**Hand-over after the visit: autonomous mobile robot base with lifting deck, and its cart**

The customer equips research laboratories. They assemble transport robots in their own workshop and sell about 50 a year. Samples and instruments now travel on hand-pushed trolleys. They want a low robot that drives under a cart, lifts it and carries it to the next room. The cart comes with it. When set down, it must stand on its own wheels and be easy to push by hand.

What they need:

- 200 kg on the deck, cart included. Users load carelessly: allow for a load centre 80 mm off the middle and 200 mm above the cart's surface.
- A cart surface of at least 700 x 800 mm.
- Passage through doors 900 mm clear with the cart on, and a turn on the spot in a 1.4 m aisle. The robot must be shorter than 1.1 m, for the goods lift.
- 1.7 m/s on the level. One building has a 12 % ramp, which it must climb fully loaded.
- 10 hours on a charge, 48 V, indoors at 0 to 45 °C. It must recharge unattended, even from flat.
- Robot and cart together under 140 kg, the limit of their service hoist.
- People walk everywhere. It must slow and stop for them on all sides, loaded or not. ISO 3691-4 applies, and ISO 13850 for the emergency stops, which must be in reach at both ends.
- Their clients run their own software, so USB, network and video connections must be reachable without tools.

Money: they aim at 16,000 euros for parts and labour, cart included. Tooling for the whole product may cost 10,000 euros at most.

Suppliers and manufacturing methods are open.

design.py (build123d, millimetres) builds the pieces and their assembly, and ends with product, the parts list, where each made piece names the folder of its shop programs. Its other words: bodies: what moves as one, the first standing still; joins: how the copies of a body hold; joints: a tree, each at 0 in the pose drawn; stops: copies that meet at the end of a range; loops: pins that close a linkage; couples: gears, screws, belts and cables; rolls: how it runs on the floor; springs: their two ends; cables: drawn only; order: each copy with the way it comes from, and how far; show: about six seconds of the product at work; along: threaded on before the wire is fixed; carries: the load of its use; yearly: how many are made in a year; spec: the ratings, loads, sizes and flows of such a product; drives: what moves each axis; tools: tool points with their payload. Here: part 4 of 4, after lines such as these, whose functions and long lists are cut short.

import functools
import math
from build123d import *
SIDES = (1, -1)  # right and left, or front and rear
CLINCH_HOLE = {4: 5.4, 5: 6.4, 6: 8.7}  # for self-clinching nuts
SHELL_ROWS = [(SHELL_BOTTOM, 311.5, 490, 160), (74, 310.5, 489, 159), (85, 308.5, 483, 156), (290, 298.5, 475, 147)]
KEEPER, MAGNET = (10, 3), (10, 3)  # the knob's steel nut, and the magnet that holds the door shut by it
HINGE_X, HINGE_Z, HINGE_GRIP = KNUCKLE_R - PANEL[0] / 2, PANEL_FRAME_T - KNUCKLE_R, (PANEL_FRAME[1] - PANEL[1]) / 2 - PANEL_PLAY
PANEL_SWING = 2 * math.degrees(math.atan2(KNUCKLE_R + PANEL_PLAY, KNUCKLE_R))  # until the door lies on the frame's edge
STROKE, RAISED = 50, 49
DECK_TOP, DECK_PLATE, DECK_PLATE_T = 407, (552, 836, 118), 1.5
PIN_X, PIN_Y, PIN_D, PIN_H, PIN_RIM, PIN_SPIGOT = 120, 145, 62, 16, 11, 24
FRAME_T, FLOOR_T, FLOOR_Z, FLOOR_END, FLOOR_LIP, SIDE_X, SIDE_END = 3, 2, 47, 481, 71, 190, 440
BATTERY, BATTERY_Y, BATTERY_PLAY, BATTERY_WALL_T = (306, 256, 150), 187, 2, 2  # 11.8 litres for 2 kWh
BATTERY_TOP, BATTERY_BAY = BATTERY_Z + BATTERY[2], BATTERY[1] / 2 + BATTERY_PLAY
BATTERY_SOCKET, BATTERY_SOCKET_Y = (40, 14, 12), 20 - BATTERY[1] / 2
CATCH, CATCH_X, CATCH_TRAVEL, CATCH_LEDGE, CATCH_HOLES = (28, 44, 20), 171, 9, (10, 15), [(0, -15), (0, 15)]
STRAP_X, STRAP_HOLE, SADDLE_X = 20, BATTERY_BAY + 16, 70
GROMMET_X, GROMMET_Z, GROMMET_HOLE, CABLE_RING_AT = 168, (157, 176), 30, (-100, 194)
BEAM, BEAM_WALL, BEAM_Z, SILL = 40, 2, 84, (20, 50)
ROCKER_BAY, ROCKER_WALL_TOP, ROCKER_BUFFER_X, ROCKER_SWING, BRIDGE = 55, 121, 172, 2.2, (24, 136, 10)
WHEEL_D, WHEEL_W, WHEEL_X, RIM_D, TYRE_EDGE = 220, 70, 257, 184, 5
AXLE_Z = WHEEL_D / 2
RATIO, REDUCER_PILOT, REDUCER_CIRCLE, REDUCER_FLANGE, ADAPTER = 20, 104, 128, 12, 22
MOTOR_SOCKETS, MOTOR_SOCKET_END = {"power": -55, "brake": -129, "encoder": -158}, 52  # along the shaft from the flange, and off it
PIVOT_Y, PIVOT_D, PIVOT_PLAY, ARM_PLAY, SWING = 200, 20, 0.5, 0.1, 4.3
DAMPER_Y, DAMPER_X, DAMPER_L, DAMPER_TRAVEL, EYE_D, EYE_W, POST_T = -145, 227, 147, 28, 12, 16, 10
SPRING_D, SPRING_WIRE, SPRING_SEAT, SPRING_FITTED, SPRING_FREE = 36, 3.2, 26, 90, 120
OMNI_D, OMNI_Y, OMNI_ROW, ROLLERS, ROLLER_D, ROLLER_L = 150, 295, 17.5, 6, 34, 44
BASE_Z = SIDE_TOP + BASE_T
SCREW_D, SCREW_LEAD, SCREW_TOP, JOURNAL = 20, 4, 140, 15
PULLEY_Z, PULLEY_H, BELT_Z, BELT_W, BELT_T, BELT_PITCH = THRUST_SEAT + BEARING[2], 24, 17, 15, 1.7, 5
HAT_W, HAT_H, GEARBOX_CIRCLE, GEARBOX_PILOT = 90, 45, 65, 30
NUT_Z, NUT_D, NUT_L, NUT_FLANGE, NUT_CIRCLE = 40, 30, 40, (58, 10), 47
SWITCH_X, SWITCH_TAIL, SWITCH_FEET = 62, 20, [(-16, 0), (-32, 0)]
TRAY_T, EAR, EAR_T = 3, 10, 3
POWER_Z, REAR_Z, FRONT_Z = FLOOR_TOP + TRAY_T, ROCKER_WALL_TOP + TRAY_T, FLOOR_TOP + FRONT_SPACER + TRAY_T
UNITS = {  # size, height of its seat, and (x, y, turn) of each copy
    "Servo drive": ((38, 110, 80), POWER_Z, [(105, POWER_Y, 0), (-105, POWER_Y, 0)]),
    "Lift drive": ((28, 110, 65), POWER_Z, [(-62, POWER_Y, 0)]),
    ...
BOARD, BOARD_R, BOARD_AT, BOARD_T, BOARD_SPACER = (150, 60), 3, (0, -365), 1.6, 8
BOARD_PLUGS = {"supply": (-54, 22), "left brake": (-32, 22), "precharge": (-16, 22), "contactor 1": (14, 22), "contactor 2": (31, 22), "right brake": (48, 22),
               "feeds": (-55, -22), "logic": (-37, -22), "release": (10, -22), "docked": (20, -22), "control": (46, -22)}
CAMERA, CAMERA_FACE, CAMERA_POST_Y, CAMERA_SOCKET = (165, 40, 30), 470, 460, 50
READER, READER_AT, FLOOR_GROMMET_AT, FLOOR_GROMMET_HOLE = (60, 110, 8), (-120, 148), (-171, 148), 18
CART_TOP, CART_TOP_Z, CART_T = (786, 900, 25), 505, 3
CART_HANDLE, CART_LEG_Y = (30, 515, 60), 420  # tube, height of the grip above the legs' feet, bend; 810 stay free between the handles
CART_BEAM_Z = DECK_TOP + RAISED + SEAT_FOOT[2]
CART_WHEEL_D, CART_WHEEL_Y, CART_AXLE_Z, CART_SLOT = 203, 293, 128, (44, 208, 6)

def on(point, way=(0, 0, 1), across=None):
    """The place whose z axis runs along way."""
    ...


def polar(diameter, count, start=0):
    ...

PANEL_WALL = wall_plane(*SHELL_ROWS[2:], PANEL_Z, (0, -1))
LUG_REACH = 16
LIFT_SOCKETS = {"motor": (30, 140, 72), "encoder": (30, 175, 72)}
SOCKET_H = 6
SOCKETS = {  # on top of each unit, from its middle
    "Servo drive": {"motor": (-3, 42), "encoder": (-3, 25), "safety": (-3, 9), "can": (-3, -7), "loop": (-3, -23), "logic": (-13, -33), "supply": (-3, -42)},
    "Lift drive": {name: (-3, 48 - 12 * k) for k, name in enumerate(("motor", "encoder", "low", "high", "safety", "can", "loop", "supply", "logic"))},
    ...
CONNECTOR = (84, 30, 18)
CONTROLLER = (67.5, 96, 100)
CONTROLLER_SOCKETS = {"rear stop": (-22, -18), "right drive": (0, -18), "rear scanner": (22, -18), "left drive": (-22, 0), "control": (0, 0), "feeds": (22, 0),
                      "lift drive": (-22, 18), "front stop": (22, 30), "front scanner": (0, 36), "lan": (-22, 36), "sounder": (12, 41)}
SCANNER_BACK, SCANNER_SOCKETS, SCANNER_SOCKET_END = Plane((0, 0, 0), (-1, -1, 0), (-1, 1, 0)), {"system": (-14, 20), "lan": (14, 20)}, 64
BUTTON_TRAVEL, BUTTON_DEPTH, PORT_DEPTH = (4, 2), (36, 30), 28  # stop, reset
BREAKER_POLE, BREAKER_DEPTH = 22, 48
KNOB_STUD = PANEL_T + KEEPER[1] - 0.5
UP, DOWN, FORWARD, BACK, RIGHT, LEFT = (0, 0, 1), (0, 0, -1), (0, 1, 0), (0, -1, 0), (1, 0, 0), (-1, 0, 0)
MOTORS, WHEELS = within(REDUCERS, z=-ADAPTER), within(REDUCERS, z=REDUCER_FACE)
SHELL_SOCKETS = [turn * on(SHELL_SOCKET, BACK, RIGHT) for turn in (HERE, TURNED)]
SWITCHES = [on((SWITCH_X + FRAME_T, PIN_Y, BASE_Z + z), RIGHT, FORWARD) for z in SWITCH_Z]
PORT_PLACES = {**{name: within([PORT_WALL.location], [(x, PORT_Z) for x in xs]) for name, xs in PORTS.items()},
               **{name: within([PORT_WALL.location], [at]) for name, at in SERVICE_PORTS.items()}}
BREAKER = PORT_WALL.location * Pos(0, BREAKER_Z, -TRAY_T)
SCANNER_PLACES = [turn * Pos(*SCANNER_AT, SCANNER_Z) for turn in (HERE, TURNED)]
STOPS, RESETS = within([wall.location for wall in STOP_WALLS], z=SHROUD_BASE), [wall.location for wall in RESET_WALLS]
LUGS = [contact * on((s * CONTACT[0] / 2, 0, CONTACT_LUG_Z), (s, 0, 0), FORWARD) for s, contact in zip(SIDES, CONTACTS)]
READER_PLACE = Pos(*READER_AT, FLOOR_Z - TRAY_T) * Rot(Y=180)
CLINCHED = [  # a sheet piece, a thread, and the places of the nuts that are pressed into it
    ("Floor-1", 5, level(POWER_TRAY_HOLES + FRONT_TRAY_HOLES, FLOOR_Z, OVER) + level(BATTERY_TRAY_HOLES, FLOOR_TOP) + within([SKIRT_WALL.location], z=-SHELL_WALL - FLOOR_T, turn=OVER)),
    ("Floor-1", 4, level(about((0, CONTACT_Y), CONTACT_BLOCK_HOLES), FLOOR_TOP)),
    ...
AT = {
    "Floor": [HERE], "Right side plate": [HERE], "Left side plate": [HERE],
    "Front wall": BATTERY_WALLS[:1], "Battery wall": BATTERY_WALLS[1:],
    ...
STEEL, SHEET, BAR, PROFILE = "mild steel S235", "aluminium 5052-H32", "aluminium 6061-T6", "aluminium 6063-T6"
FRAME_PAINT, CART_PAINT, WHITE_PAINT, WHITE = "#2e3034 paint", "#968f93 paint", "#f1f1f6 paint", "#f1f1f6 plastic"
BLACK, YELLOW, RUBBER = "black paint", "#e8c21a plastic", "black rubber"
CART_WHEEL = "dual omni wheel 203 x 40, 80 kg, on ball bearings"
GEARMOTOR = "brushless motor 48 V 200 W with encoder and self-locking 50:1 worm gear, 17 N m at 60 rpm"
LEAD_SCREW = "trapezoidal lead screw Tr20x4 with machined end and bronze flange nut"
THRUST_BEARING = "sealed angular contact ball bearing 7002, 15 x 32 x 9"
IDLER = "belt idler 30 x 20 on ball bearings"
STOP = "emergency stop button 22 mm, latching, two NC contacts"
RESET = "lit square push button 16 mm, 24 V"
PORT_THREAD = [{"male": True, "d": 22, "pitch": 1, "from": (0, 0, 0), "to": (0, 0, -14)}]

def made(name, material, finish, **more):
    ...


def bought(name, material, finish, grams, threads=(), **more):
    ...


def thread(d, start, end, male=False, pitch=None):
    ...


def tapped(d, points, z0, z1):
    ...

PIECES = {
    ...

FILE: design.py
    **made("Lift base", BAR, "aluminium"),
    "Lift base screw": {"bought": "ISO4762 M6x16"},
    **made("Bearing housing", BAR, "aluminium"),
    "Housing screw": {"bought": "ISO4762 M5x16"},
    "Radial bearing outer ring": {"bought": "BEARING 6002"},
    "Radial bearing inner ring": {"bought": "BEARING 6002"},
    "Thrust bearing": bought(THRUST_BEARING, "bearing steel 100Cr6", "steel", 20),
    "Thrust bearing shaft ring": bought(THRUST_BEARING, "bearing steel 100Cr6", "steel", 10),
    "Lead screw": bought(LEAD_SCREW, "steel C45", "steel", 300, [thread(JOURNAL, (0, 0, -29), (0, 0, -20), True, 1)]),
    "Screw pulley": bought("timing pulley HTD 5M, 24 teeth, keyed bore 15", "aluminium 6061-T6", "aluminium", 50),
    "Lock nut": bought("self-locking bearing nut KM2, M15 x 1", "steel C45", "blackened steel", 10, [thread(JOURNAL, (0, 0, 0), (0, 0, 5), pitch=1)]),
    "Lead nut": bought(LEAD_SCREW, "phosphor bronze", "bronze", 300, tapped(5, polar(NUT_CIRCLE, 3, 90), NUT_FLANGE[1], 0)),
    **made("Lift column", BAR, "aluminium"),
    "Column screw, thread lock": {"bought": "ISO4762 M5x16"},
    **made("Guide housing", BAR, "aluminium"),
    "Guide screw": {"bought": "ISO4762 M5x16"},
    "Guide bush": bought("self-lubricating bronze bush 16 x 20 x 40", "sintered bronze", "bronze", 30),
    "Rod wiper": bought("rod wiper 16 x 24 x 5", "rubber NBR", RUBBER, 2),
    **made("Guide rod", "stainless steel 303", "stainless steel"),
    "Stop washer": bought("hardened washer DIN 6340 8.4 x 23 x 4", "steel C45", "blackened steel", 11),
    "Stop screw, thread lock": {"bought": "ISO4762 M8x20"},
    **made("Motor bracket", STEEL, FRAME_PAINT),
    "Motor bracket screw, thread lock": {"bought": "ISO4762 M6x12"},
    "Motor bracket washer": {"bought": "ISO7089 M6"},
    "Lift gearmotor": bought(GEARMOTOR, "aluminium A380", "#3d5f94 paint", 2100, tapped(6, polar(GEARBOX_CIRCLE, 4, 45), 0, 12)),
    "Lift gearmotor shaft": bought(GEARMOTOR, "steel C45", "steel", 400, tapped(5, [(0, 0)], PULLEY_Z - HAT_H + 0.5, PULLEY_Z - HAT_H + 13.5)),
    "Gearmotor screw, thread lock": {"bought": "ISO4762 M6x12"},
    "Motor pulley": bought("timing pulley HTD 5M, 36 teeth, keyed bore 14", "aluminium 6061-T6", "aluminium", 125),
    "Pulley washer": bought("shaft end washer 5.3 x 20 x 1.5", "mild steel S235", "zinc steel", 3),
    "Pulley screw, thread lock": {"bought": "ISO4762 M5x10"},
    "Idler": bought(IDLER, "aluminium 6061-T6", "aluminium", 45),
    "Idler sleeve": bought(IDLER, "steel C45", "steel", 35),
    "Idler screw, thread lock": {"bought": "ISO4762 M8x45"},
    "Lift belt": bought("toothed belt HTD 1455-5M-15, 5 mm pitch", "rubber CR", RUBBER, 85),
    **made("Switch bracket", STEEL, FRAME_PAINT),
    "Switch bracket screw, thread lock": {"bought": "ISO4762 M5x10"},
    "Limit switch": bought("inductive limit switch M12, 24 V, 4 mm on all metals", "brass C360", "nickel", 25, [thread(12, (0, 0, 0), (0, 0, -20), True, 1)]),
    "Switch nut": bought("sensor nut M12 x 1", "brass C360", "nickel", 3, [thread(12, (0, 0, 0), (0, 0, 4), pitch=1)]),
    **made("Shell pillar", BAR, "aluminium"),
    "Pillar screw, nylon patch": {"bought": "ISO10642 M5x20"},  # bought pre-patched to DIN 267-28 and fitted dry: a liquid lock would crack the ABS shell on the pillars
    **made("Shell", "ABS", WHITE),
    **made("Tower half", SHEET, WHITE_PAINT),
    "Shell screw, nylon patch": {"bought": "ISO7380 M5x12"},
    "Roof screw, nylon patch": {"bought": "ISO10642 M4x10"},
    **made("Socket bracket", SHEET, "aluminium"),
    "Shell socket": bought("keyed eight-pole panel socket M22, 24 V", "PA6", "black plastic", 20, PORT_THREAD),
    "Shell socket nut": bought("panel nut M22 x 1", "PA6", "black plastic", 2, [thread(22, (0, 0, 0), (0, 0, 4), pitch=1)]),
    "Skirt washer": bought("large washer ISO 7093 M5", "stainless steel 304", "stainless steel", 2),
    "Skirt screw, nylon patch": {"bought": "ISO7380 M5x10", "finish": "stainless steel"},
    **made("Panel frame", "PA12", WHITE),
    "Panel frame screw": {"bought": "ISO7380 M4x20", "finish": "stainless steel"},
    "Panel frame nut": {"bought": "ISO10511 M4"},
    "Panel magnet": {"bought": "MAGNET 10x3"},
    **made("Service panel", SHEET, "#a79fa4 paint"),
    "Hinge pin": bought("knurled hinge pin 4 x 20, knurl 8 long", "stainless steel 303", "stainless steel", 2),
    "Panel knob": bought("pull knob 11 x 10 with M4 stud and nylon patch", "stainless steel 303", "stainless steel", 5, [thread(4, (0, 0, 0), (0, 0, -KNOB_STUD), True)]),
    "Panel keeper": bought("round steel nut M4, 10 x 3", "free-cutting steel 11SMnPb30", "zinc steel", 1.5, [thread(4, (0, 0, 0), (0, 0, KEEPER[1]))]),
    **made("Camera bezel", SHEET, BLACK),
    **made("Badge", SHEET, "aluminium"),
    "Badge screw": {"bought": "ISO7380 M3x10", "finish": "stainless steel"},
    "Badge nut": {"bought": "ISO10511 M3"},
    **made("Stop shroud", "PA12", WHITE),
    "Stop button": bought(STOP, "PA6", "black plastic", 35, [thread(22, (0, 0, 0), (0, 0, -16), True, 1)]),
    "Stop button mushroom": bought(STOP, "PA6", "#d4202c plastic", 10),
    "Stop button nut": bought("panel nut M22 x 1", "PA6", "black plastic", 2, [thread(22, (0, 0, 0), (0, 0, 4), pitch=1)]),
    "Reset button": bought(RESET, "PA6", "black plastic", 10, [thread(16, (0, 0, 0), (0, 0, -14), True, 1)]),
    "Reset button lens": bought(RESET, "PC", "#e8a23c plastic", 2),
    "Reset button nut": bought("panel nut M16 x 1", "PA6", "black plastic", 1, [thread(16, (0, 0, 0), (0, 0, 4), pitch=1)]),
    **made("Deck frame", BAR, "aluminium"),
    "Rod screw, thread lock": {"bought": "ISO7380 M8x16"},
    **made("Deck rib", PROFILE, "aluminium"),
    "Rib screw, thread lock": {"bought": "ISO4762 M5x10"},
    **made("Guard half", SHEET, WHITE_PAINT),
    "Guard screw, thread lock": {"bought": "ISO7380 M4x8"},
    **made("Deck cover", "ABS", WHITE),
    "Cover screw, nylon patch": {"bought": "ISO10642 M3x10"},
    **made("Deck plate", SHEET, WHITE_PAINT),
    **made("Locating pin", "stainless steel 303", "stainless steel"),
    "Pin screw, thread lock": {"bought": "ISO10642 M8x45", "finish": "stainless steel"},
    **made("Cart top", SHEET, "#c4bcbd paint"),
    **made("Cart beam", PROFILE, CART_PAINT),
    **made("Cart seat", "PA12", "black plastic"),
    **made("Cart outrigger", PROFILE, CART_PAINT),
    **made("Cart handle", PROFILE, CART_PAINT),
    **made("Cart rest", "PA12", "black plastic"),
    **made("Cart upright", PROFILE, CART_PAINT),
    **made("Cart rail", PROFILE, CART_PAINT),
    "Cart omni wheel": bought(CART_WHEEL, "aluminium 6061-T6", "aluminium", 700),
    "Cart wheel sleeve": bought(CART_WHEEL, "steel C45", "steel", 60),
    "Cart wheel rollers": bought(CART_WHEEL, "rubber NR", RUBBER, 120),
    "Cart axle bolt": {"bought": "ISO7380 M8x60", "finish": "stainless steel"},
    "Cart axle nut": {"bought": "ISO7040 M8"},
}

# ---------------------------------------------------------------- bodies and joints


def every(*names):
    return [f"{name}-{k + 1}" for name in names for k in range(len(AT[name]))]


def share(k, parts, *names):
    """The k-th of so many equal shares of each piece's copies."""
    return [copy for name in names for copy in every(name)[k * len(AT[name]) // parts:(k + 1) * len(AT[name]) // parts]]


def place_of(copy):
    name, number = copy.rsplit("-", 1)
    return AT[name][int(number) - 1]


def axis_of(copy, sign=1):
    return tuple(round(sign * v, 6) + 0 for v in Plane(place_of(copy)).z_dir)


BODIES, JOINTS = {"frame": ["Floor-1"]}, []


def joint(name, kind, parent, copies, axis=None, at=None, **more):
    """A body and the joint that moves it; both have the same name. The axis is the first copy's own, unless given."""
    BODIES[name] = copies
    JOINTS.append({"name": name, "type": kind, "on": parent, "moves": name, "at": tuple(at or place_of(copies[0]).position), "axis": axis or axis_of(copies[0]), **more})


HANDS, ENDS = ("right", "left"), ("front", "rear")
CORNER_NAMES = [f"{end} {hand}" for end in ENDS for hand in HANDS]
FORK_PARTS = ("Wheel fork", "Omni wheel sleeve", "Axle bolt, thread lock", "Fork screw, thread lock")

for k, (hand, s) in enumerate(zip(HANDS, SIDES)):
    carried = share(k, 2, "Arm boss", "Swing arm", "Reducer housing", "Reducer screw, thread lock", "Motor stator", "Motor brake", "Motor encoder", "Motor screw, thread lock")
    lower_eye = share(2 * k, 4, "Damper sleeve", "Damper washer", "Damper screw, thread lock")
    joint(f"{hand} arm", "hinge", "frame", carried + lower_eye + share(k, 3, "Pivot bush") + share(k, 4, *FORK_PARTS), LEFT, range=[-SWING, SWING])
    joint(f"{hand} wheel", "hinge", f"{hand} arm", share(k, 2, "Reducer output", "Wheel hub", "Tyre", "Wheel screw, thread lock"), LEFT, (s * WHEEL_X, 0, AXLE_Z))
    joint(f"{hand} rotor", "hinge", f"{hand} arm", share(k, 2, "Motor rotor", "Reducer input"), LEFT)
    # The damper and its rod follow the arm, whose stops end their travel.
    joint(f"{hand} damper", "hinge", "frame", share(k, 2, "Damper body", "Suspension spring"), LEFT, (s * DAMPER_X, DAMPER_Y, AXLE_Z + DAMPER_L), range=[-2, 2])
    joint(f"{hand} damper rod", "slide", f"{hand} damper", share(k, 2, "Damper rod"), range=[-DAMPER_TRAVEL, DAMPER_TRAVEL])
    joint(f"{hand} catch", "slide", "frame", share(k, 2, "Battery catch bolt"), (s, 0, 0), range=[0, CATCH_TRAVEL], holds_by=share(k, 2, "Battery catch", "Battery catch bolt"))
joint("rocker", "hinge", "frame", every("Rocker boss", "Rocker tube", "Fork pad") + share(1, 2, *FORK_PARTS) + share(2, 3, "Pivot bush"), FORWARD, (0, -OMNI_Y, BEAM_Z), range=[-ROCKER_SWING, ROCKER_SWING])
for k, corner in enumerate(CORNER_NAMES):
    joint(f"{corner} omni", "hinge", f"{HANDS[k]} arm" if k < 2 else "rocker", share(k, 4, "Omni wheel"), LEFT)
    for n, roller in enumerate(share(k, 4, "Omni roller")):
        joint(f"{corner} roller {n + 1}", "hinge", f"{corner} omni", [roller])
joint("lift", "slide", "frame", every("Deck frame", "Lead nut", "Lift column", "Column screw, thread lock", "Guide rod", "Stop washer", "Stop screw, thread lock", "Rod screw, thread lock", "Deck cover", "Cover screw, nylon patch",
                                      "Deck rib", "Rib screw, thread lock", "Guard half", "Guard screw, thread lock", "Deck plate", "Locating pin", "Pin screw, thread lock"), range=[-RAISED, STROKE - RAISED])
for k in range(4):
    joint(f"screw {k + 1}", "hinge", "frame", share(k, 4, "Lead screw", "Screw pulley", "Lock nut", "Radial bearing inner ring", "Thrust bearing shaft ring"))
joint("lift motor", "hinge", "frame", every("Lift gearmotor shaft", "Motor pulley", "Pulley washer", "Pulley screw, thread lock"))
for k, end in enumerate(ENDS):
    joint(f"idler {k + 1}", "hinge", "frame", share(k, 2, "Idler"))
    joint(f"{end} stop", "slide", "frame", share(k, 2, "Stop button mushroom"), range=[-BUTTON_TRAVEL[0], 0], holds_by=share(k, 2, "Stop button", "Stop button mushroom"))
    joint(f"{end} reset", "slide", "frame", share(k, 2, "Reset button lens"), range=[-BUTTON_TRAVEL[1], 0], holds_by=share(k, 2, "Reset button", "Reset button lens"))
joint("service door", "hinge", "frame", every("Service panel", "Panel knob", "Panel keeper"), axis_of("Hinge pin-2"), (PANEL_WALL.location * Pos(HINGE_X, 0, HINGE_Z)).position,
      range=[0, PANEL_SWING], holds_by=every("Panel magnet", "Panel keeper"))
joint("cart", "slide", "lift", every("Cart top", "Cart beam", "Cart seat", "Cart outrigger", "Cart handle", "Cart rest", "Cart upright", "Cart rail", "Cart wheel sleeve", "Cart axle bolt", "Cart axle nut"), range=[0, 60], loose=True)
for k, corner in enumerate(CORNER_NAMES):
    joint(f"{corner} cart wheel", "hinge", "cart", share(k, 4, "Cart omni wheel", "Cart wheel rollers"), LEFT)

STOPS_MET = [
    *[{"joint": f"{hand} arm", "at": v * SWING, "between": [f"Swing arm-{k + 1}", f"Arm stop-{2 * k + n + 1}"]} for k, hand in enumerate(HANDS) for n, v in enumerate(SIDES)],
    *[{"joint": "rocker", "at": s * ROCKER_SWING, "between": ["Rocker tube-1", f"Rubber buffer-{2 - n}"]} for n, s in enumerate(SIDES)],
    *[{"joint": "service door", "at": at, "between": every("Service panel", "Panel frame")} for at in (0, PANEL_SWING)],
    {"joint": "lift", "at": -RAISED, "between": ["Stop screw, thread lock-1", "Lift base-1"]},
    {"joint": "lift", "at": STROKE - RAISED, "between": ["Stop washer-1", "Guide housing-1"]},
]
COUPLES = [
    *[{"follows": f"{hand} rotor", "drive": f"{hand} wheel", "ratio": RATIO, "between": share(k, 2, "Reducer input", "Reducer output"), "unit": True} for k, hand in enumerate(HANDS)],
    *[{"follows": f"screw {k + 1}", "drive": "lift", "ratio": -360 / SCREW_LEAD, "between": share(k, 4, "Lead screw", "Lead nut"), "unit": True} for k in range(4)],
    {"follows": "lift motor", "drive": "screw 1", "between": ["Motor pulley-1", "Screw pulley-1"], "belt": "Lift belt-1"},
    *[{"follows": f"idler {k}", "drive": "screw 1", "between": [f"Idler-{k}", "Screw pulley-1"], "belt": "Lift belt-1", "crossed": True} for k in (1, 2)],
]


def pairs(how, firsts, seconds):
    """Each of the firsts joined to its share of the seconds, in order."""
    return [[a, seconds[k * len(seconds) // len(firsts)], how] for k, a in enumerate(firsts)]


SIDE_PLATES = every("Right side plate", "Left side plate")
WALLS = every("Front wall", "Battery wall", "Rocker wall")
NUT_HOSTS = {nut: host for d in CLINCH_HOLE for nut, host in zip(every(f"Clinch nut M{d}"), [host for host, size, places in CLINCHED if size == d for _ in places])}
JOINS = [
    *pairs("weld", SIDE_PLATES + WALLS, ["Floor-1"]),  # MAG, stitched
    *[[wall, plate, "weld"] for wall in WALLS for plate in SIDE_PLATES], *[[bridge, wall, "weld"] for bridge in every("Buffer bridge") for wall in every("Rocker wall")],
    *[join for name in ("Sill", "Arm socket", "Damper post") for join in pairs("weld", every(name), SIDE_PLATES)], *pairs("weld", every("Arm socket"), every("Sill")),
    *[[sill, wall, "weld"] for sill in every("Sill") for wall in WALLS[:2]], *pairs("weld", every("Rocker lug"), every("Rocker wall")),
    *pairs("weld", every("Shell stay"), 2 * SIDE_PLATES), *pairs("weld", every("Fork pad"), ["Rocker tube-1"]),
    ["Rocker boss-1", "Rocker tube-1", "weld"], *pairs("weld", every("Arm boss"), every("Swing arm")),
    [*every("Tower half"), "weld"], [*every("Guard half"), "weld"],  # TIG, ground flush
    *pairs("weld", every("Cart outrigger"), every("Cart handle")),
    *pairs("weld", every("Cart beam", "Cart outrigger", "Cart handle", "Cart upright"), ["Cart top-1"]), *pairs("weld", every("Cart outrigger"), every("Cart beam")), *pairs("weld", every("Cart rail"), every("Cart upright")),
    *[[beam, upright, "weld"] for beam in every("Cart beam") for upright in every("Cart upright")],
    *[[nut, host, "press"] for nut, host in NUT_HOSTS.items()],
    *pairs("press", every("Pivot bush"), every("Arm boss", "Rocker boss")),
    *pairs("press", every("Arm pin"), every("Arm socket")), ["Rocker pin-1", "Rocker lug-2", "press"],
    *pairs("press", every("Radial bearing outer ring"), every("Bearing housing")), *pairs("press", every("Thrust bearing"), every("Bearing housing")),
    *pairs("press", every("Guide bush"), every("Guide housing")), *pairs("press", every("Rod wiper"), every("Guide housing")),
    *pairs("press", every("Hinge pin"), ["Panel frame-1"]),
    *pairs("overmould", every("Tyre"), every("Wheel hub")),  # on the blasted and primed rim
    ["Safety controller-1", "Mounting rail-1", "clamp"], ["Camera bezel-1", "Shell-1", "glue"], *pairs("glue", every("Battery pad"), ["Battery tray-1"]),
    *pairs("glue", every("Stay pad"), every("Shell stay")), ["Cable saddle-1", "Battery strap-1", "glue"], *pairs("glue", every("Cart seat"), every("Cart beam")),
    *pairs("glue", every("Cart rest")[:4], every("Cart outrigger")), *pairs("glue", every("Cart rest")[4:], every("Cart beam")), ["Panel magnet-1", "Panel frame-1", "glue"],
]


# ---------------------------------------------------------------- order of assembly


def step(copies, way=UP, travel=300):
    return {"put": copies, "from": way, "travel": travel}


def led(copies, *moves):
    """Several straight moves, from the copies' place outward."""
    return {"put": copies, "path": moves}


def fit(copies, travel=40, sign=1):
    """Each copy comes in along its own axis; those that come the same way share a step."""
    ways = {}
    for copy in copies:
        ways.setdefault(axis_of(copy, sign), []).append(copy)
    return [step(same, way, travel) for way, same in ways.items()]


def group(name, first, steps, way=UP, travel=300):
    """Built aside on its first piece, then put in."""
    return [{"group": name, "steps": [{"put": first}, *steps]}, step([f"@{name}"], way, travel)]


def clinch(host):
    return fit([nut for nut in NUT_HOSTS if NUT_HOSTS[nut] == host], 10)


def from_inside(copies, k):
    """What sits on the inner face of a side plate comes down into the frame, then outward."""
    return led(copies, (-60 * SIDES[k], 0, 0), (0, -15, 0), (0, 0, 220))


def drive_unit(k, out):
    one = functools.partial(share, k, 2)
    return [
        *fit(one("Arm pin"), 125),
        *group(f"{HANDS[k]} drive unit", one("Swing arm"), [
            *fit(one("Arm boss"), 90), *fit(share(k, 3, "Pivot bush")),
            step(one("Reducer housing", "Reducer input", "Reducer output"), out, 120), *fit(one("Reducer screw, thread lock")),
            step(one("Motor stator", "Motor rotor", "Motor brake", "Motor encoder"), axis_of(one("Motor stator")[0], -1), 60), *fit(one("Motor screw, thread lock"), 170),
            # The tyre runs into its mould round the hub
            *group(f"{HANDS[k]} wheel", one("Wheel hub"), [{"put": one("Tyre"), "in_place": "poured"}], out, 80), *fit(one("Wheel screw, thread lock")),
        ], out),
        *fit(share(k, 3, "Pin shim"), 15), *fit(share(k, 3, "Circlip"), 15),
        *group(f"{HANDS[k]} damper", one("Damper body", "Damper rod", "Suspension spring"), fit(one("Damper sleeve"), sign=-1), out, 120),
        *fit(one("Damper washer"), 80), *fit(one("Damper screw, thread lock"), 80),
    ]


def omni_unit(k):
    one = functools.partial(share, k, 4)
    return [*fit(one("Wheel fork"), 120), *fit(one("Fork screw, thread lock"), 120), step(one("Omni wheel", "Omni wheel sleeve", "Omni roller"), DOWN, 120), *fit(one("Axle bolt, thread lock"), 110)]


def lift_corner(k):
    one = functools.partial(share, k, 4)
    return [
        *group(f"bearing unit {k + 1}", one("Bearing housing"), [step(one("Radial bearing outer ring", "Radial bearing inner ring"), DOWN, 20), step(one("Thrust bearing", "Thrust bearing shaft ring"), UP, 20)], UP, 40),
        *fit(one("Housing screw")),
        *group(f"spindle {k + 1}", one("Lead screw", "Lead nut"), [step(one("Screw pulley"), DOWN, 80)]), *fit(one("Lock nut")),
        *group(f"guide {k + 1}", one("Guide housing"), [*fit(one("Guide bush"), 60), *fit(one("Rod wiper")), *fit(one("Guide rod"), 80), *fit(one("Stop washer"), 70), *fit(one("Stop screw, thread lock"), 80)]),
        *fit(one("Guide screw"), 220),
    ]


def units_on(z):
    return [step(every(name), UP, 120) for name, (_, seat, _) in UNITS.items() if seat == z]


ORDER = [
    {"put": ["Floor-1"]}, *clinch("Floor-1"),
    *[s for wall in WALLS for s in group(wall.lower(), [wall], clinch(wall))], step(every("Buffer bridge")), *fit(every("Rocker lug"), 20),
    *[step([sill], way, 60) for sill, way in zip(every("Sill"), (RIGHT, LEFT))],
    *[s for plate, way in zip(SIDE_PLATES, (RIGHT, LEFT)) for s in group(plate.lower(), [plate], clinch(plate), way)],
    *[s for k, stay in enumerate(every("Shell stay")) for s in group(stay.lower(), [stay], clinch(stay), (SIDES[k % 2], 0, 0), 60)],
    *fit(every("Arm socket", "Damper post")),  # so far in the welding jig; sockets and lugs are then reamed, and the frame is coated with its bores and threads masked
    *fit(every("Stay pad"), 15), *[led(share(k, 2, "Battery catch", "Battery catch bolt"), (0, 0, 12), (-60 * s, 0, 0), (0, 0, 220)) for k, s in enumerate(SIDES)], *fit(every("Catch screw, nylon patch")),
    *fit(every("Floor grommet"), 60, -1), *fit(every("Grommet", "Rubber buffer"), 15),
    *fit(every("Arm stop")), *fit(every("Arm stop screw")), *[from_inside(share(k, 2, "Arm stop nut"), k) for k in range(2)],
    *group("rocker", ["Rocker tube-1"], [*fit(["Rocker boss-1"], 110), *fit(every("Fork pad")), *fit(share(2, 3, "Pivot bush"))], RIGHT, 420),
    *fit(["Rocker pin-1"], 145), *fit(["Pin shim-3"], 15), *fit(["Circlip-3"], 15),
    *drive_unit(0, RIGHT), *drive_unit(1, LEFT), *[s for k in range(4) for s in omni_unit(k)],
    *group("charging block", ["Contact block-1"], [step(every("Charging contact"), DOWN, 40), *fit(every("Contact spring washer")), *fit(every("Contact screw, thread lock")),
                                                   *fit(every("Cable lug"), 15), *fit(every("Terminal washer"), 15), *fit(every("Terminal screw"), 20)], DOWN, 60),
    *fit(every("Contact block screw, thread lock"), 60),
    *group("power tray", ["Power tray-1"], [*clinch("Power tray-1"), *units_on(POWER_Z), *fit(every("Power unit screw, thread lock"), 100)]),
    *group("rear tray", ["Rear tray-1"], [
        *clinch("Rear tray-1"), *fit(every(*PORT_PLACES), 50), *fit(every("Port nut")), step(["Main breaker-1"], FORWARD, 60), *fit(every("Breaker screw")), *units_on(REAR_Z), *fit(every("Converter screw, thread lock"), 90),
        *fit(every("Board spacer"), 90), step(["Distribution board-1"], UP, 90), *fit(every("Board screw"), 90)]),
    *fit(every("Tray spacer"), 200),
    group("front tray", ["Front tray-1"], [
        *clinch("Front tray-1"), *fit(every("Sounder")), *fit(every("Sounder nut")),
        *fit(every("Mounting rail")), *fit(every("Rail screw, nylon patch")), step(["Safety controller-1"], RIGHT, 100), *units_on(FRONT_Z), *fit(every("Computer screw, nylon patch"), 120),
        *group("camera", ["Camera bracket-1"], [*clinch("Camera bracket-1"), step(["Depth camera-1"], UP, 40), *fit(every("Camera screw, nylon patch"), 30)]),
        *fit(every("Camera bracket screw, thread lock"))])[0], led(["@front tray"], (0, 0, 2), (0, 24, 0), (0, 0, 300)),
    *fit(every("Tray screw, thread lock"), 220), *[led(share(k, 2, "Cable ring"), (-30 * s, 0, 0), (0, 0, 100)) for k, s in enumerate(SIDES)], *fit(every("Cable ring screw, nylon patch")),
    step(["Battery strap-1"]), step(["Battery connector-1"]), *fit(every("Strap screw, thread lock"), 80), *fit(every("Cable saddle")),
    *units_on(BATTERY_TOP), *fit(every("Fuse screw, nylon patch"), 60),
    *group("lift", ["Lift base-1"], [
        *[s for k in range(4) for s in lift_corner(k)],
        step(every("Idler", "Idler sleeve")[::2]), step(every("Idler", "Idler sleeve")[1::2]), *fit(every("Idler screw, thread lock"), 220),
        *group("lift drive", ["Motor bracket-1"], [step(every("Lift gearmotor", "Lift gearmotor shaft"), UP, 60), *fit(every("Gearmotor screw, thread lock"), 60), step(["Motor pulley-1"], DOWN, 60),
                                                   *fit(every("Pulley washer")), *fit(every("Pulley screw, thread lock"))]),
        # The belt is endless; it is looped over the motor's pulley as the drive is set down
        {"put": ["Lift belt-1"], "in_place": "threaded"}, *fit(every("Motor bracket washer"), 20), *fit(every("Motor bracket screw, thread lock"), 20),
        *group("limit switches", ["Switch bracket-1"], [*fit(every("Limit switch")), *fit(every("Switch nut"))]), *fit(every("Switch bracket screw, thread lock"), 20),
        step(every("Lift column")), *fit(every("Column screw, thread lock"), 130), *units_on(BASE_Z), *fit(every("Sensor screw, nylon patch"), 20),
        *fit(every("Shell pillar"), 220), *fit(every("Pillar screw, nylon patch"))]),
    *fit(every("Lift base screw"), 220),
    *[s for k in range(2) for s in group(f"scanner {k + 1}", share(k, 2, "Scanner bracket"), [step(share(k, 2, "Safety scanner", "Safety scanner window")), *fit(share(k, 2, "Scanner screw, thread lock"), 60)])],
    *fit(every("Scanner bracket screw, thread lock"), 120),
    *group("shell", ["Shell-1"], [
        *fit(every("Camera bezel", "Badge", "Stop shroud")), *fit(every("Badge screw")), *fit(every("Badge nut"), 15),
        *[s for k in range(2) for name in (("Stop button", "Stop button mushroom"), ("Reset button", "Reset button lens")) for s in fit(share(k, 2, *name), 70)],
        *fit(every("Stop button nut", "Reset button nut")),
        *[s for k, bracket in enumerate(every("Socket bracket")) for s in group(bracket.lower(), [bracket], [*clinch(bracket), *fit(share(k, 2, "Shell socket")), *fit(share(k, 2, "Shell socket nut"))], DOWN)],
        *fit(every("Roof screw, nylon patch")[:4]),
        *group("panel frame", ["Panel frame-1"], [
            *fit(every("Panel magnet"), 15), *group("service panel", ["Service panel-1"], fit(every("Panel knob", "Panel keeper"), 15), axis_of("Service panel-1"), 40),
            *fit(every("Hinge pin"), 25)], axis_of("Panel frame-1"), 40),
        *fit(every("Panel frame screw")), *fit(every("Panel frame nut"), 15)], UP, 420),
    *fit(every("Roof screw, nylon patch")[4:]),  # the buttons' leads are now plugged in, through the opening
    *group("tower", ["Tower half-1"], [step(["Tower half-2"], (-0.7071, -0.7071, 0), 600)]), *fit(every("Shell screw, nylon patch"), 180), *fit(every("Skirt washer")), *fit(every("Skirt screw, nylon patch")),
    *group("deck frame", ["Deck frame-1"], [step(every("Deck rib"), DOWN, 60), *fit(every("Rib screw, thread lock"), 60),
                                            *group("guard", ["Guard half-1"], [step(["Guard half-2"], (-0.7071, 0.7071, 0), 600)], DOWN), *fit(every("Guard screw, thread lock"), 100),
                                            step(every("Deck cover")), *fit(every("Cover screw, nylon patch"))]),
    *fit(every("Rod screw, thread lock")), step(["Deck plate-1"]), *fit(every("Locating pin")), *fit(every("Pin screw, thread lock"), 60),
    # With the robot on trestles, the battery is pushed up until both catches snap under it; it is let down on a table lift.
    {**step(["Battery-1"], DOWN, 200), "aside": {bolt: (s * CATCH_TRAVEL, 0, 0) for bolt, s in zip(every("Battery catch bolt"), SIDES)}},
    *group("battery tray", ["Battery tray-1"], [*clinch("Battery tray-1"), *fit(every("Floor tag reader")), *fit(every("Reader screw, nylon patch")), step(every("Battery pad"))], DOWN, 60),
    *fit(every("Battery tray screw, nylon patch")),
    *group("cart", ["Cart top-1"], [
        step(every("Cart beam"), DOWN), step(every("Cart outrigger"), DOWN), step(every("Cart handle")), step(every("Cart upright"), DOWN), step(every("Cart rail"), DOWN), step(every("Cart seat", "Cart rest"), DOWN, 40),
        *[step(share(k, 4, "Cart omni wheel", "Cart wheel sleeve", "Cart wheel rollers"), DOWN, 160) for k in range(4)], *fit(every("Cart axle bolt"), 70), *fit(every("Cart axle nut"))], UP, 500),
]


# ---------------------------------------------------------------- cables

BEND = 3.6  # bend radius, in cable diameters
PLUS, MINUS, POWER, MOTOR, SIGNAL, SAFETY, DATA = "#c0281e plastic", RUBBER, "#3a3d42 plastic", "#e07a1e plastic", "#8a8f96 plastic", YELLOW, "#2f7f4f plastic"


def cable(d, finish, *corners, ends_on="frame"):
    """Straight runs, bent round each corner. Toward another body, the last run and bend are a free loop."""
    corners, r = [Vector(c) for c in corners], BEND * d
    ways = [(b - a).normalized() for a, b in zip(corners, corners[1:])]
    bends = []
    for corner, a, b in zip(corners[1:], ways, ways[1:]):
        angle, inward = a.get_angle(b), (b - a * a.dot(b)).normalized()
        centre, steps = corner - a * r * math.tan(math.radians(angle / 2)) + inward * r, math.ceil(angle / 46)
        turns = [math.radians(angle * k / steps) for k in range(steps + 1)] if angle > 12 else [math.radians(angle / 2)]
        bends.append([(centre + (a * math.sin(t) - inward * math.cos(t)) * r, a * math.cos(t) + inward * math.sin(t)) for t in turns])
    tied = [(corners[0], ways[0]), *sum(bends if ends_on == "frame" else bends[:-1], [])]
    points = [("frame", *point) for point in tied] + [(ends_on, corners[-1], ways[-1])]
    return {"d": d, "finish": finish, "through": [[body, [round(v, 1) for v in at], [round(v, 3) for v in way]] for body, at, way in points]}


def spot(place, x=0, y=0, z=0):
    return (place * Pos(x, y, z)).position


def plug(unit, name, copy=1):
    return spot(AT[unit][copy - 1], *SOCKETS[unit][name], UNITS[unit][0][2] + SOCKET_H)


def controller(name):
    return spot(AT["Safety controller"][0], *CONTROLLER_SOCKETS[name], CONTROLLER[2] + SOCKET_H)


def board(name, along=0):
    return spot(AT["Distribution board"][0] * Pos(X=along), *BOARD_PLUGS[name], BOARD_T)


def motor(k, name):
    return spot(MOTORS[k], 0, MOTOR_SOCKET_END, MOTOR_SOCKETS[name])


def rise(start, z):
    return [start, (start.X, start.Y, z)]


def drop(z, end):
    return rise(end, z)[::-1]


def arch(start, z, end, *by):
    """Up from one socket to the height z, along by some points, and down into another."""
    return [*rise(start, z), *[(x, y, z) for x, y in by], *drop(z, end)]


def lead(place, x, y, z, run):
    """Straight out of a socket, along its place's z."""
    return [spot(place, x, y, z), spot(place, x, y, z + run)]


def scanner(k, name, run):
    return lead(SCANNER_PLACES[k] * SCANNER_BACK.location, *SCANNER_SOCKETS[name], SCANNER_SOCKET_END, run)


def battery(name, run=0):
    """The plus lead leaves the connector's left end, the others its back."""
    x, y, way = {"plus": (-CONNECTOR[0] / 2, 0, LEFT), "minus": (7, -CONNECTOR[1] / 2, BACK), "can": (28, -CONNECTOR[1] / 2, BACK)}[name]
    return lead(AT["Battery connector"][0] * on((x, BATTERY_SOCKET_Y + y, 10), way), 0, 0, 0, run)


def main_fuse(s, run, along=10):
    """Its inlet (s = 1) faces the battery, its two outlets the rear."""
    w, _, high = UNITS["Main fuse"][0]
    return lead(AT["Main fuse"][0] * on((s * w / 2, -s * along, high - 10), (s, 0, 0)), 0, 0, 0, run)


def lane(s, k):
    """Rearward through both grommets of side s, at the k-th place round their bore (0: the middle), then up over the motor's swing, through the ring and on past the lift screw."""
    dx, dz = [(0, 0), *polar(17, 8, 22.5)][k]
    x, (front, rear), z = s * (GROMMET_X + dx), GROMMET_Z, CABLE_RING_AT[1]
    return [(x, BATTERY_Y + BATTERY_BAY + 24, front - 2 + dz), (x, BATTERY_Y - BATTERY_BAY - 16, rear + 1 + dz), (x - 6 * s, 4, z + 2 + dz), (x, -PIN_Y - 44, z + dz)]


def over(k):
    """Rearward over the battery, at the k-th place in the saddle: five below and five above."""
    x, z = SADDLE_X + 11 * (k % 5 - 2), BATTERY_TOP + 8.5 * (1 + k // 5)
    return [(x, BATTERY_Y + 60, z), (x, BATTERY_Y - BATTERY_BAY, z)]


def from_contact(k, way):
    """From a contact's lug along the floor, up past the front tray and into its lane."""
    lug, (x, _, z), y = spot(LUGS[k], LUG_REACH, 0, 3), way[0], 408 + 10 * k
    return [lug, (lug.X, y, lug.Z), (x + 4, y, lug.Z), (x + 4, y, z), *way]


def to_breaker(s, z):
    terminal = lead(BREAKER, s * BREAKER_POLE, 0, -BREAKER_DEPTH, -27)
    return [terminal[0], *rise(terminal[1], z)]


def port(name, copy=1, run=16):
    return lead(AT[name][copy - 1], 0, 0, -PORT_DEPTH, -run)[::-1]


def down_to(name, z, run):
    """From the height z down behind a service port, and into it."""
    behind, end = port(name, run=run)
    return [*drop(z, behind), end]


def shell_plug(k, run):
    return lead(SHELL_SOCKETS[k], 0, 0, -8, run)[::-1]


def stop(k, across, run):
    return lead(STOPS[k], across, 0, -BUTTON_DEPTH[0], -run)


def reset(k):
    return lead(RESETS[k], 0, 0, -BUTTON_DEPTH[1], -24)[::-1]


READER_LEAD = [spot(READER_PLACE, READER[0] / 2 + 4, 0, READER[2] / 2), (*FLOOR_GROMMET_AT, FLOOR_Z - TRAY_T - READER[2] / 2), (*FLOOR_GROMMET_AT, 70)]

# Rails: 48 V, 60 A from the battery, by the 80 A main fuse and the 60 A breaker, which trips first, to the power block's live pole, and on through both
#   contactors to its drive pole. The precharge relay bridges contactor 1 alone, for 2 s at start. The block fuses each drive, and the converters.
#   24 V, 6 A from its converter to the distribution board, which fuses the safety controller at 3 A, each scanner at 1 A and the drives' logic at 2 A;
#   12 V, 8 A to the computer; 5 V, 5 A to the router. Battery leads and both taps on them are 10 mm2; charge leads and drive feeds 4 mm2.
# Drive logic (24 V, 0.25 A each): three leads from the board, ahead of the contactors. So encoders, limit switches and CAN stay alive at every stop,
#   and while the robot is pushed.
# Charging: 58 V, 20 A from the dock by the two contacts, or 10 A from a charger at the socket behind the service door; through the charge relay and the
#   30 A charge fuse, plus to the main fuse's second outlet, on the battery's side of the breaker, and minus to the block's minus pole. With the breaker off
#   the battery charges and all else is dead. The charger itself pulls the relay in, so a flat battery charges; the relay's diodes keep contacts and socket
#   dead otherwise. Its signal contact tells the safety controller, over the board, that the robot is docked.
# Wheel motors (21 A, 42 A peak): each on its servo drive by an orange cable; encoder and Hall sensors on that drive's encoder input by a green one.
# Brakes (24 V, 0.5 A), contactor coils (0.2 A) and precharge coil (0.1 A): each between the controller's safe output and its own transistor of the board,
#   both switched over the yellow control cable; grey two-core and yellow four-core cables reach them. The key behind the service door has the
#   controller release the brakes, with the contactors open, so that the robot can be pushed.
# Lift motor (5 A, 10 A peak), its encoder and both limit switches: on the lift drive's output and inputs, through a window of the lift base.
# Safety controller: a yellow cable to each drive carries both channels of safe torque off and the quick stop. It brings back the wheel's two safety
#   encoder channels, or the lift's two limit switches. Speed, direction and deck height choose the scanners' fields; the narrow one, for driving
#   under a cart, holds only below 0.3 m/s. Ethernet to the computer carries requests and status.
#   On a slope, which the inertial sensor reads, the computer holds the speed to 0.7 m/s.
# Sounder (24 V, 20 mA): on a signal output of the safety controller, by a red and a black lead. It sounds, and both amber buttons flash, for 2 s before each
#   start, while the lift moves, in reverse, and as long as the narrow field holds (ISO 3691-4).
# Stop buttons (two channels each, with the reset button's cores): to a socket on the shell, and from its plug to the controller. Scanners (supply, field
#   choice and safety outputs): on the controller. All of these are yellow. A stop brakes with the motors for 1 s at most, then takes the torque off,
#   opens contactors and precharge relay, and drops both brakes. The mirror contacts, in series over the board, tell the controller that they did open.
# Computer: CAN to the left, lift and right drives in turn, and on to the battery's management board; USB to camera, inertial sensor and tag reader;
#   Ethernet by the router to both scanners; five leads to the service ports. All of these are green.
# On the distribution board each lead fits only its own header, by series or number of ways; the two brakes, wired alike, share a plug.
# Charge and data leads pass two grommets and a ring on their side plate; the safety trunk lies in a saddle over the battery. Plugs and ties are not drawn
# The rear scanner's lead goes on from the saddle through the right ring. Behind the battery every lead keeps 25 mm from the lift screws' turning lock nuts (IEC 60204-1).
CABLES = [
    # drive motors
    cable(9, MOTOR, *arch(plug("Servo drive", "motor", 1), 212, motor(0, "power")), ends_on="right arm"),
    cable(9, MOTOR, *arch(plug("Servo drive", "motor", 2), 212, motor(1, "power")), ends_on="left arm"),
    cable(5, DATA, *arch(plug("Servo drive", "encoder", 1), 200, motor(0, "encoder"), (124, -58)), ends_on="right arm"),
    cable(5, DATA, *arch(plug("Servo drive", "encoder", 2), 200, motor(1, "encoder"), (-64, -52)), ends_on="left arm"),
    cable(4, SIGNAL, *arch(board("right brake"), 207, motor(0, "brake"), (48, -158)), ends_on="right arm"),
    cable(4, SIGNAL, *arch(board("left brake"), 207, motor(1, "brake"), (-46, -54)), ends_on="left arm"),
    # 48 V
    cable(7, PLUS, battery("plus")[0], *main_fuse(1, 26)[::-1]),
    cable(7, MINUS, *battery("minus", 56), *drop(100, plug("Power block", "minus"))),
    cable(7, PLUS, *to_breaker(-1, 222), (-58, -230, 202), *main_fuse(-1, 2)[::-1]),
    cable(7, PLUS, *to_breaker(1, 206), *drop(140, plug("Contactor", "in", 2))),
    cable(7, PLUS, *arch(plug("Contactor", "out", 2), 140, plug("Contactor", "in", 1))),
    cable(7, PLUS, *arch(plug("Contactor", "out", 1), 140, plug("Power block", "plus"))),
    cable(7, PLUS, *arch(plug("Contactor", "tap", 2), 148, plug("Power block", "live"))),
    cable(4, PLUS, *arch(plug("Contactor", "tap", 1), 128, plug("Precharge relay", "in"), (-22, -96))),
    cable(4, PLUS, *arch(plug("Precharge relay", "out"), 110, plug("Power block", "precharge"), (2, -116))),
    cable(9, POWER, *arch(plug("Power block", "right"), 172, plug("Servo drive", "supply", 1))),
    cable(9, POWER, *arch(plug("Power block", "left"), 172, plug("Servo drive", "supply", 2), (-38, -172))),
    cable(6, POWER, *arch(plug("Power block", "lift"), 146, plug("Lift drive", "supply"), (-34, -170))),
    cable(6, POWER, *arch(plug("Power block", "converters"), 174, plug("Converter 5 V", "in"))),
    cable(6, POWER, *arch(plug("Converter 5 V", "loop"), 180, plug("Converter 12 V", "loop"), (50, -272))),
    cable(6, POWER, *arch(plug("Converter 12 V", "in"), 180, plug("Converter 24 V", "in"), (-50, -272))),
    # charging
    cable(5, PLUS, *from_contact(0, lane(1, 8)), (120, -200, 166), (46, -196, 136), *drop(106, plug("Charge relay", "plus"))),
    cable(5, MINUS, *from_contact(1, lane(1, 1)), (130, -212, 186), (20, -198, 148), *drop(104, plug("Charge relay", "minus"))),
    cable(7, POWER, *rise(plug("Charge relay", "socket"), 192), *down_to("Charge socket", 200, 29)),
    cable(8, POWER, *arch(plug("Charge relay", "out"), 198, plug("Charge fuse", "in"))),
    cable(7, PLUS, *rise(plug("Charge fuse", "plus"), 170), (-56, -146, 198), *main_fuse(-1, 2, 0)[::-1]),
    cable(5, MINUS, *arch(plug("Charge fuse", "minus"), 172, plug("Power block", "charge minus"))),
    cable(3, SIGNAL, *rise(board("docked"), 144), (-38, -324, 150), (-32, -236, 166), *drop(122, plug("Charge relay", "signal"))),
    # 24, 12 and 5 V
    cable(5, POWER, *arch(plug("Converter 24 V", "out"), 178, board("supply"))),
    cable(4, SAFETY, *arch(board("contactor 1"), 156, plug("Contactor", "coil", 1), (22, -210))),
    cable(4, SAFETY, *arch(board("contactor 2"), 156, plug("Contactor", "coil", 2), (28, -216))),
    cable(3, SIGNAL, *arch(board("precharge"), 156, plug("Precharge relay", "coil"), (-18, -276))),
    cable(5, POWER, *rise(plug("Computer", "supply"), 208), *over(1), (24, -98, 210), *drop(174, plug("Converter 12 V", "out"))),
    cable(4, POWER, *rise(plug("Router", "supply"), 204), *over(2), (72, -168, 210), *drop(184, plug("Converter 5 V", "out"))),
    cable(5, POWER, *rise(controller("feeds"), 196), (122, 336, 214), *over(8), (74, -130, 222), *drop(208, board("feeds"))),
    cable(4, POWER, *rise(board("logic", -5), 146), (-88, -302, 164), *drop(152, plug("Servo drive", "logic", 2))),
    cable(4, POWER, *rise(board("logic"), 146), (-50, -312, 162), *drop(144, plug("Lift drive", "logic"))),
    cable(4, POWER, *rise(board("logic", 5), 146), (-10, -348, 156), (58, -234, 166), *drop(150, plug("Servo drive", "logic", 1))),
    # safety circuit
    cable(7, SAFETY, *rise(controller("control"), 202), (102, 332, 218), *over(7), (66, -278, 212), *drop(154, board("control"))),
    cable(6, SAFETY, *rise(controller("right drive"), 206), *over(3), (88, -92, 206), *drop(144, plug("Servo drive", "safety", 1))),
    cable(6, SAFETY, *rise(controller("left drive"), 200), (68, 304, 222), *over(5), (26, -46, 222), *drop(154, plug("Servo drive", "safety", 2))),
    cable(5, SAFETY, *rise(controller("lift drive"), 198), (48, 284, 224), *over(0), (14, -54, 224), *drop(132, plug("Lift drive", "safety"))),
    cable(6, SAFETY, *rise(controller("rear scanner"), 206), *over(4), (100, 36, 212), (160, -6, 210), (166, -190, 206), *scanner(0, "system", 16)[::-1]),
    cable(6, SAFETY, *rise(controller("front scanner"), 204), (-6, 352, 212), (-110, 304, 212), *scanner(1, "system", 12)[::-1]),
    cable(5, SAFETY, *rise(controller("rear stop"), 204), *over(6), (4, -108, 210), (-36, -212, 220), (-52, -254, 224), *shell_plug(1, 8)),
    cable(5, SAFETY, *rise(controller("front stop"), 196), (96, 296, 244), *shell_plug(0, 18)),
    cable(5, SAFETY, *stop(0, -5, 10), *port("Shell socket", 1, 6)),
    cable(5, SAFETY, *stop(1, 5, 12), (-26, -382, 246), *port("Shell socket", 2, 10)),
    cable(4, SIGNAL, *stop(0, 5, 16), *reset(0)),
    cable(4, SIGNAL, *stop(1, -5, 16), *reset(1)),
    cable(3, SIGNAL, *rise(board("release"), 144), *down_to("Brake release", 174, 12)),
    cable(2, PLUS, *arch(controller("sounder") + Vector(-2, 0, 0), 194, spot(AT["Sounder"][0], 0, 4, -PORT_DEPTH))),
    cable(2, MINUS, *arch(controller("sounder") + Vector(2, 0, 0), 198, spot(AT["Sounder"][0], 0, -4, -PORT_DEPTH))),
    # lift
    cable(6, MOTOR, *rise(spot(AT["Lift gearmotor"][0], *LIFT_SOCKETS["motor"]), 377), (-54, -66, 376), (-58, -78, 218), *rise(plug("Lift drive", "motor"), 126)[::-1]),
    cable(5, DATA, *rise(spot(AT["Lift gearmotor"][0], *LIFT_SOCKETS["encoder"]), 374), (-52, -38, 372), (-50, -76, 218), *rise(plug("Lift drive", "encoder"), 126)[::-1]),
    cable(4, SIGNAL, *lead(SWITCHES[0], 0, 0, -SWITCH_TAIL, -20), (-42, 44, 238), (-72, -58, 174), *drop(130, plug("Lift drive", "low"))),
    cable(4, SIGNAL, *lead(SWITCHES[1], 0, 0, -SWITCH_TAIL, -26), (-32, 64, 284), (-90, -34, 212), *drop(130, plug("Lift drive", "high"))),
    # data
    cable(5, DATA, *rise(plug("Computer", "can"), 160), *lane(-1, 8)[:3], (-128, -86, 168), (-118, -110, 160), *drop(154, plug("Servo drive", "can", 2))),
    cable(5, DATA, *arch(plug("Servo drive", "loop", 2), 158, plug("Lift drive", "can"))),
    cable(5, DATA, *arch(plug("Lift drive", "loop"), 180, plug("Servo drive", "can", 1), (-36, -142))),
    cable(4, DATA, *battery("can", 46), (54, -50, 196), *drop(148, plug("Servo drive", "loop", 1))),
    cable(3, DATA, *READER_LEAD, (-170, 162, 70), (-164, 192, 84), (-160, 286, 126), (-168, 302, 146), lane(-1, 6)[0], (-152, 354, 148), *drop(150, plug("Computer", "reader"))),
    cable(4, DATA, *rise(plug("Computer", "usb 1"), 152), (-122, 372, 154), *lane(-1, 5), (-94, -318, 182), *port("USB port", 1)),
    cable(4, DATA, *rise(plug("Computer", "usb 2"), 160), (-122, 368, 168), *lane(-1, 4), (-50, -338, 164), *port("USB port", 2)),
    cable(5, DATA, *rise(plug("Computer", "video"), 156), (-126, 354, 172), *lane(-1, 3), (-8, -300, 192), *port("Video port")),
    cable(4, DATA, *rise(plug("Computer", "lan 1"), 148), (-116, 366, 186), *lane(-1, 2), (-38, -292, 230), (30, -398, 180), *port("Ethernet port", 1)),
    cable(4, DATA, *rise(plug("Computer", "lan 2"), 152), (-94, 396, 164), *lane(-1, 1), (-36, -316, 224), (44, -388, 190), *port("Ethernet port", 2)),
    cable(4, DATA, *rise(plug("Router", "rear"), 132), (-112, 380, 160), *lane(-1, 0), (-150, -226, 196), (22, -258, 224), *scanner(0, "lan", 4)[::-1]),
    cable(4, DATA, *rise(plug("Router", "front"), 138), (-46, 360, 198), (-96, 336, 208), *scanner(1, "lan", 10)[::-1]),
    cable(4, DATA, *arch(plug("Computer", "router"), 154, plug("Router", "lan"))),
    cable(4, DATA, *arch(plug("Computer", "safety"), 198, controller("lan"))),
    cable(4, DATA, *lead(AT["Depth camera"][0], CAMERA_SOCKET, 0, -CAMERA[1] - SOCKET_H, -18), *drop(142, plug("Computer", "camera"))),
    cable(3, DATA, *rise(plug("Inertial sensor", "usb"), 300), (0, 200, 300), (0, 200, 212), (-26, 296, 212), *drop(202, plug("Computer", "imu"))),
]
SET_DOWN = CART_AXLE_Z - CART_WHEEL_D / 2  # the cart's wheels are this far off the floor
CART_GRAMS = 23000

product = {
    "name": "Autonomous mobile robot base with lifting deck",
    "yearly": 50,
    "pieces": PIECES,
    "bodies": BODIES,
    "joins": JOINS,
    "joints": JOINTS,
    "stops": STOPS_MET,
    "couples": COUPLES,
    "loops": [{"between": [f"{hand} damper rod", f"{hand} arm"], "at": (s * DAMPER_X, DAMPER_Y, AXLE_Z), "axis": RIGHT} for hand, s in zip(HANDS, SIDES)],
    "springs": [{"copy": f"Suspension spring-{k + 1}", "from": [f"{hand} damper rod", (s * DAMPER_X, DAMPER_Y, AXLE_Z + SPRING_SEAT)],
                 "to": [f"{hand} damper", (s * DAMPER_X, DAMPER_Y, AXLE_Z + SPRING_SEAT + SPRING_FITTED)]} for k, (hand, s) in enumerate(zip(HANDS, SIDES))],
    "rolls": {"along": FORWARD, "wheels": [*[[f"{hand} wheel", f"Tyre-{k + 1}"] for k, hand in enumerate(HANDS)],
                                           *[[f"{corner} omni", *share(k, 4, "Omni roller")] for k, corner in enumerate(CORNER_NAMES)]]},
    "drives": [
        # 3.2 N m x 20 x 0.9; 3000 rpm / 20 gives 1.7 m/s
        *[{"joint": f"{hand} wheel", "by": share(k, 2, "Motor stator", "Motor rotor"), "rated": 57, "peak": 115, "speed": 900, "brake": True} for k, hand in enumerate(HANDS)],
        # 17 N m x 24 / 36 through Tr20x4 at 30 % gives 5.3 kN; 90 rpm x 4 mm gives 6 mm/s
        {"joint": "lift", "by": every("Lift gearmotor", "Lift gearmotor shaft"), "rated": 4000, "peak": 5000, "speed": 6},
    ],
    "tools": [{"on": "Deck plate-1", "at": (0, 0, DECK_TOP + RAISED), "payload_kg": 200}],
    "carries": [{"on": every("Cart seat"), "newtons": 1962}],
    "cables": CABLES,
    "order": ORDER,
    "show": [
        {"move": {"lift": -SET_DOWN}, "seconds": 0.9},
        {"move": {"lift": -RAISED, "cart": RAISED - SET_DOWN}, "seconds": 0.3},
        {"move": {"lift": -SET_DOWN, "cart": 0}, "seconds": 0.3},
        {"move": {"lift": 0}, "seconds": 1},
        {"move": {"roll": 700}, "seconds": 1.8},
        {"move": {"roll": 0}, "seconds": 1.8},
    ],
    "spec": {"size": [CART_TOP[0], 2 * SHELL_ROWS[0][2], CART_BEAM_Z + CART_HANDLE[1] + CART_HANDLE[0] / 2], "grams": 104000 + CART_GRAMS, "volts": 48, "watts": 190, "run_hours": 10, "celsius": [0, 45]},
}
